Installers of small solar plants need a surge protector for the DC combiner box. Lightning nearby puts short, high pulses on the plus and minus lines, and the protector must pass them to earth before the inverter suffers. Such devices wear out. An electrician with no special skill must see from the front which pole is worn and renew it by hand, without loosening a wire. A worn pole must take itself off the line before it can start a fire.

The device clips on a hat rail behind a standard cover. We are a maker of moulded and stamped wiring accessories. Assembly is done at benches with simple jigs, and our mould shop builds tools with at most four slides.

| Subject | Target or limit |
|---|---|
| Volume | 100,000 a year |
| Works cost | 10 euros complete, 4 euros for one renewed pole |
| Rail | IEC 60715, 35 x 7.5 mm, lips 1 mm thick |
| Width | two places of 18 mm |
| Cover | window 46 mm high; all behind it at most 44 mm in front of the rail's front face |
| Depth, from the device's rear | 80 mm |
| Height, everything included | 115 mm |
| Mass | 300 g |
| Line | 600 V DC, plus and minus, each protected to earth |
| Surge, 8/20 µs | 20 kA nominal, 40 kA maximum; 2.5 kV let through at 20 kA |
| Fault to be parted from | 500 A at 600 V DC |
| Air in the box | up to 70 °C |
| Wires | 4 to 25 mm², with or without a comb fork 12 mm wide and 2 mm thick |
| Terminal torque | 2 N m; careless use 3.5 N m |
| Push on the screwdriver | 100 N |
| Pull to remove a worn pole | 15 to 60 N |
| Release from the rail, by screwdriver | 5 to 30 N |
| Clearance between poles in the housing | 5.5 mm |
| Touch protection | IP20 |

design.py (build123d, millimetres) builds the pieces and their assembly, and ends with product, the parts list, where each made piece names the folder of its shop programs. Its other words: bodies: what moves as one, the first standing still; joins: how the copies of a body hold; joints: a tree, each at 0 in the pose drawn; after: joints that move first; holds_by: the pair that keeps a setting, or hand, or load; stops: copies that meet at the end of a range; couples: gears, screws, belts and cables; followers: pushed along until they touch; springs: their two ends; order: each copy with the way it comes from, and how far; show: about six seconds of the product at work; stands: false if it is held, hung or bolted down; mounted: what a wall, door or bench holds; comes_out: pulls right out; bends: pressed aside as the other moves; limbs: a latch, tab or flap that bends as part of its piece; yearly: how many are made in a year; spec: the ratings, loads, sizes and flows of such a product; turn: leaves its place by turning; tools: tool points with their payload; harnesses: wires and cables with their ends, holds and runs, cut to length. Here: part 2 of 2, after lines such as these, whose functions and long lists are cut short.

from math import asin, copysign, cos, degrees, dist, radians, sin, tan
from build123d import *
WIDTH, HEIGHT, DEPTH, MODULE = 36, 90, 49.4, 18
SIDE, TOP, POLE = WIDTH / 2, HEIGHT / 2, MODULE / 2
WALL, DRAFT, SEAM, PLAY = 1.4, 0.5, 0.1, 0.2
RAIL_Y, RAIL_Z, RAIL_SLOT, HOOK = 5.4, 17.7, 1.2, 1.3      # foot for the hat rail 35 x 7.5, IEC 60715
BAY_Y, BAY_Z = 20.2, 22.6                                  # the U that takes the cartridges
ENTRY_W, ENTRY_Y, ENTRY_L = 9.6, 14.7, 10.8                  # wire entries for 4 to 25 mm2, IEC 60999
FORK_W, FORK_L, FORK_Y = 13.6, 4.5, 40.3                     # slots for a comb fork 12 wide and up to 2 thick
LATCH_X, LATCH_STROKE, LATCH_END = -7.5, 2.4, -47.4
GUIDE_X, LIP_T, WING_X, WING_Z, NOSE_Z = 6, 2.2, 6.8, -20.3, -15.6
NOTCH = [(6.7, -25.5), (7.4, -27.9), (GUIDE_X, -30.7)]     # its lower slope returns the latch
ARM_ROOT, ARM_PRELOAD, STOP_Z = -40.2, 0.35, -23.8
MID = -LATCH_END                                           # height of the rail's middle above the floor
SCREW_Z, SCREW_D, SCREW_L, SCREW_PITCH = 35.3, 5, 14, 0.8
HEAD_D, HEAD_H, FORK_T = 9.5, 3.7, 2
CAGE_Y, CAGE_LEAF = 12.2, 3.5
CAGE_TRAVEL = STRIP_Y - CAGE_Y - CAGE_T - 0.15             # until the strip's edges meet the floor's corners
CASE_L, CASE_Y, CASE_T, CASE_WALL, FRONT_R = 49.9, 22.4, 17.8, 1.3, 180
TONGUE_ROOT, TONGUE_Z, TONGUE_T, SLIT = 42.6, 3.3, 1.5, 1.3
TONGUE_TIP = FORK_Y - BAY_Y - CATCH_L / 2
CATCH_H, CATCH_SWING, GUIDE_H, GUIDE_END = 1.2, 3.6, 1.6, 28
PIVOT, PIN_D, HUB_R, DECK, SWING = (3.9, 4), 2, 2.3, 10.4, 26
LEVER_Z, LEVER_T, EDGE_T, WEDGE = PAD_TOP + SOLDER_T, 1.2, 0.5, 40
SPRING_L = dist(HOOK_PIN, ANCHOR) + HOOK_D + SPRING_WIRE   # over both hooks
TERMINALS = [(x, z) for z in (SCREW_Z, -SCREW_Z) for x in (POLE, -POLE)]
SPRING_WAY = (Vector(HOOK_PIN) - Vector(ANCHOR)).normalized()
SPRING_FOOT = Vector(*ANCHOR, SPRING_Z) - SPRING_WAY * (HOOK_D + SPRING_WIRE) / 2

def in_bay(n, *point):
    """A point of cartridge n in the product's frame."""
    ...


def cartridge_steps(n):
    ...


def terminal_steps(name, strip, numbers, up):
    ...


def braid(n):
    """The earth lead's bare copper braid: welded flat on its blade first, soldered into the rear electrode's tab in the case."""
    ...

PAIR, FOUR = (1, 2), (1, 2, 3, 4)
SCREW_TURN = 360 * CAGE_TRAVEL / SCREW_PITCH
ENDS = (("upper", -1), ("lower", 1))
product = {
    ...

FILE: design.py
    "bodies": {
        "base": ["Shell-1"], "latch": ["Latch-1"],
        **{f"screw {k}": [f"Screw-{k}"] for k in FOUR}, **{f"cage {k}": [f"Cage-{k}"] for k in FOUR},
        **{f"cartridge {n}": [f"Blade-{n + 2}"] + [f"{p}-{n}" for p in (
            "Case", "Lid", "Window", "Red field", "Varistor", "Rear electrode", "Front electrode", "Potting", "Blade", "Trip strip",
            "Solder", "Spring")] for n in PAIR},
        **{f"lever {n}": [f"Lever-{n}"] for n in PAIR}},
    "joins": [
        ["Rear plate-1", "Shell-1", "snap"],
        *[[f"Socket-{n}", f"Pole strip-{n}", "weld"] for n in PAIR], *[[f"Socket-{n + 2}", "Earth bridge-1", "weld"] for n in PAIR],
        *[[f"{a}-{n}", f"{b}-{n}", how] for n in PAIR for a, b, how in (
            ("Lid", "Case", "weld"),      # ultrasonic, on a shear joint that melts away and is not drawn
            ("Potting", "Case", "glue"), ("Potting", "Varistor", "glue"),      # the resin itself sticks as it cures
            ("Rear electrode", "Varistor", "solder"), ("Front electrode", "Varistor", "solder"),      # tin-silver, 221 C
            ("Solder", "Front electrode", "solder"),      # and to the trip strip, until it melts
            ("Trip strip", "Blade", "solder"),      # silver braze Ag 156, 650 C, on a lap of 6 x 5; the flux is washed off before tinning
            ("Red field", "Case", "glue"))]],
    "joints": [
        {"name": "latch", "type": "slide", "on": "base", "moves": "latch", "at": [LATCH_X, LIP_T, MID + ARM_ROOT], "axis": [0, 0, -1],
         "range": [0, LATCH_STROKE]},
        *[{"name": f"screw {k}", "type": "turn-slide", "on": "base", "moves": f"screw {k}", "at": [x, FORK_Y, MID + z], "axis": [0, -1, 0],
           "range": {"turn": [0, SCREW_TURN], "slide": [-FORK_T - PLAY, 0]}} for k, (x, z) in zip(FOUR, TERMINALS)],      # the head lifts to take a fork
        *[{"name": f"cage {k}", "type": "slide", "on": "base", "moves": f"cage {k}", "at": [x, CAGE_Y, MID + z], "axis": [0, 1, 0],
           "range": [0, CAGE_TRAVEL]} for k, (x, z) in zip(FOUR, TERMINALS)],
        *[{"name": f"pull {n}", "type": "slide", "on": "base", "moves": f"cartridge {n}", "at": in_bay(n, 0, 0, CASE_T / 2), "axis": [0, 1, 0],
           "range": [0, 32], "comes_out": True, "after": {f"{end} catch {n}": CATCH_SWING for end, _ in ENDS}} for n in PAIR],
        *[{"name": f"trip {n}", "type": "hinge", "on": f"cartridge {n}", "moves": f"lever {n}", "at": in_bay(n, *PIVOT, LEVER_Z), "axis": [-1, 0, 0],
           "range": [0, SWING], "holds_by": "load"} for n in PAIR]],      # the soldered strip holds it back until heat melts the joint, once only
    "stops": [
        *[{"joint": "latch", "at": at, "between": ["Latch-1", by]} for at, by in ((0, "Shell-1"), (LATCH_STROKE, "Rear plate-1"))],
        *[{"joint": f"screw {k}.slide", "at": at, "between": [f"Screw-{k}", by]}
          for k in FOUR for at, by in ((0, f"Saddle-{k}"), (-FORK_T - PLAY, "Shell-1"))],
        *[{"joint": f"cage {k}", "at": 0, "between": [f"Cage-{k}", "Rear plate-1"]} for k in FOUR],
        *[{"joint": f"cage {k}", "at": CAGE_TRAVEL, "between": [f"Cage-{k}", f"Pole strip-{k}" if k in PAIR else "Earth bridge-1"]}
          for k in FOUR],
        *[{"joint": f"pull {n}", "at": 0, "between": [f"Case-{n}", "Shell-1"]} for n in PAIR],
        *[{"joint": f"trip {n}", "at": SWING, "between": [f"Lever-{n}", f"Case-{n}"]} for n in PAIR]],
    "couples": [{"follows": f"cage {k}", "drive": f"screw {k}.turn", "ratio": SCREW_PITCH / 360,
                 "between": [f"Cage-{k}", f"Screw-{k}"]} for k in FOUR],
    "limbs": [
        *[{"name": f"{side} arm", "of": "Latch-1", "box": [[min(3 * s, 8 * s), 0, ARM_ROOT + 1], [max(3 * s, 8 * s), RAIL_Y, NOTCH[0][1] + 0.5]],
           "at": [LATCH_X + 4.8 * s, (LIP_T + RAIL_Y) / 2, MID + ARM_ROOT + 1], "axis": [0, -s, 0], "range": [0, 8]} for side, s in (("left", -1), ("right", 1))],
        *[{"name": f"{end} catch {n}", "of": f"Case-{n}", "at": in_bay(n, TONGUE_ROOT - PLAY, s * (CASE_Y - TONGUE_T / 2), CASE_T / 2),
           "axis": [-s, 0, 0], "range": [0, CATCH_SWING],
           "box": [[TONGUE_TIP - 0.5, s * CASE_Y - 2, TONGUE_Z - 0.5], [TONGUE_ROOT - PLAY, s * CASE_Y + 2, CASE_T - TONGUE_Z + 0.5]]}
          for n in PAIR for end, s in ENDS]],
    "followers": [{"joint": f"{side} arm", "between": [f"{side} arm", "Rear plate-1"], "toward": -1} for side in ("left", "right")],
    "bends": [[f"Trip strip-{n}", f"Lever-{n}"] for n in PAIR],
    "harnesses": [braid(n) for n in PAIR],
    "springs": [{"copy": f"Spring-{n}", "from": [f"cartridge {n}", in_bay(n, *SPRING_FOOT)],
                 "to": [f"lever {n}", in_bay(n, *(SPRING_FOOT + SPRING_WAY * SPRING_L))]} for n in PAIR],
    "order": [
        {"put": ["Shell-1"]},
        *[terminal_steps(f"pole {n}", f"Pole strip-{n}", [n], 1) for n in PAIR], terminal_steps("earth", "Earth bridge-1", [3, 4], -1),
        *[{"put": [what], "from": [0, -1, 0], "travel": 55} for what in ("@pole 1", "@pole 2", "@earth", "Fin-1")],
        {"group": "foot", "steps": [{"put": ["Rear plate-1"]}, {"put": ["Latch-1"], "path": [[0, 0, 30], [0, -10, 0]]}]},
        {"put": ["@foot"], "from": [0, -1, 0], "travel": 30},
        *[cartridge_steps(n) for n in PAIR], *[{"put": [f"@cartridge {n}"], "from": [0, 1, 0], "travel": 35} for n in PAIR]],
    "show": [
        {"move": {"latch": LATCH_STROKE}, "seconds": 0.5}, {"move": {"latch": 0}, "seconds": 0.3},
        {"move": {f"screw {k}.turn": SCREW_TURN / 2 for k in (1, 2, 3)}, "seconds": 1.5},
        {"move": {"trip 1": SWING}, "seconds": 0.6},
        {"move": {"upper catch 1": CATCH_SWING, "lower catch 1": CATCH_SWING}, "seconds": 0.4},
        {"move": {"pull 1": 32}, "seconds": 2}],
    "stands": False, "mounted": ["Rear plate-1"],      # on the rail, between its hooks and the latch
    "spec": {"mates": [["Rear plate-1", "DIN foot"], ["Shell-1", "comb terminal", [POLE, ENTRY_Y + ENTRY_L / 2, MID + TOP], [0, 0, 1]]],      # one of four
             "volts": 600, "ka": 0.5, "watts_lost": 0.03, "ip": 20, "grams": 240,      # volts DC; ka is the short-circuit withstand
             "size": [WIDTH, BAY_Y + CASE_L, None], "loads": [{"joint": "screw 1.turn", "newton_metres": 3.5}, {"joint": "latch", "newtons": 30}],
             "swap": {"pull": [0, 1, 0], "grip": "Case-1", "release": "upper catch 1", "live": False, "tools": False}},      # both catches are pinched
}
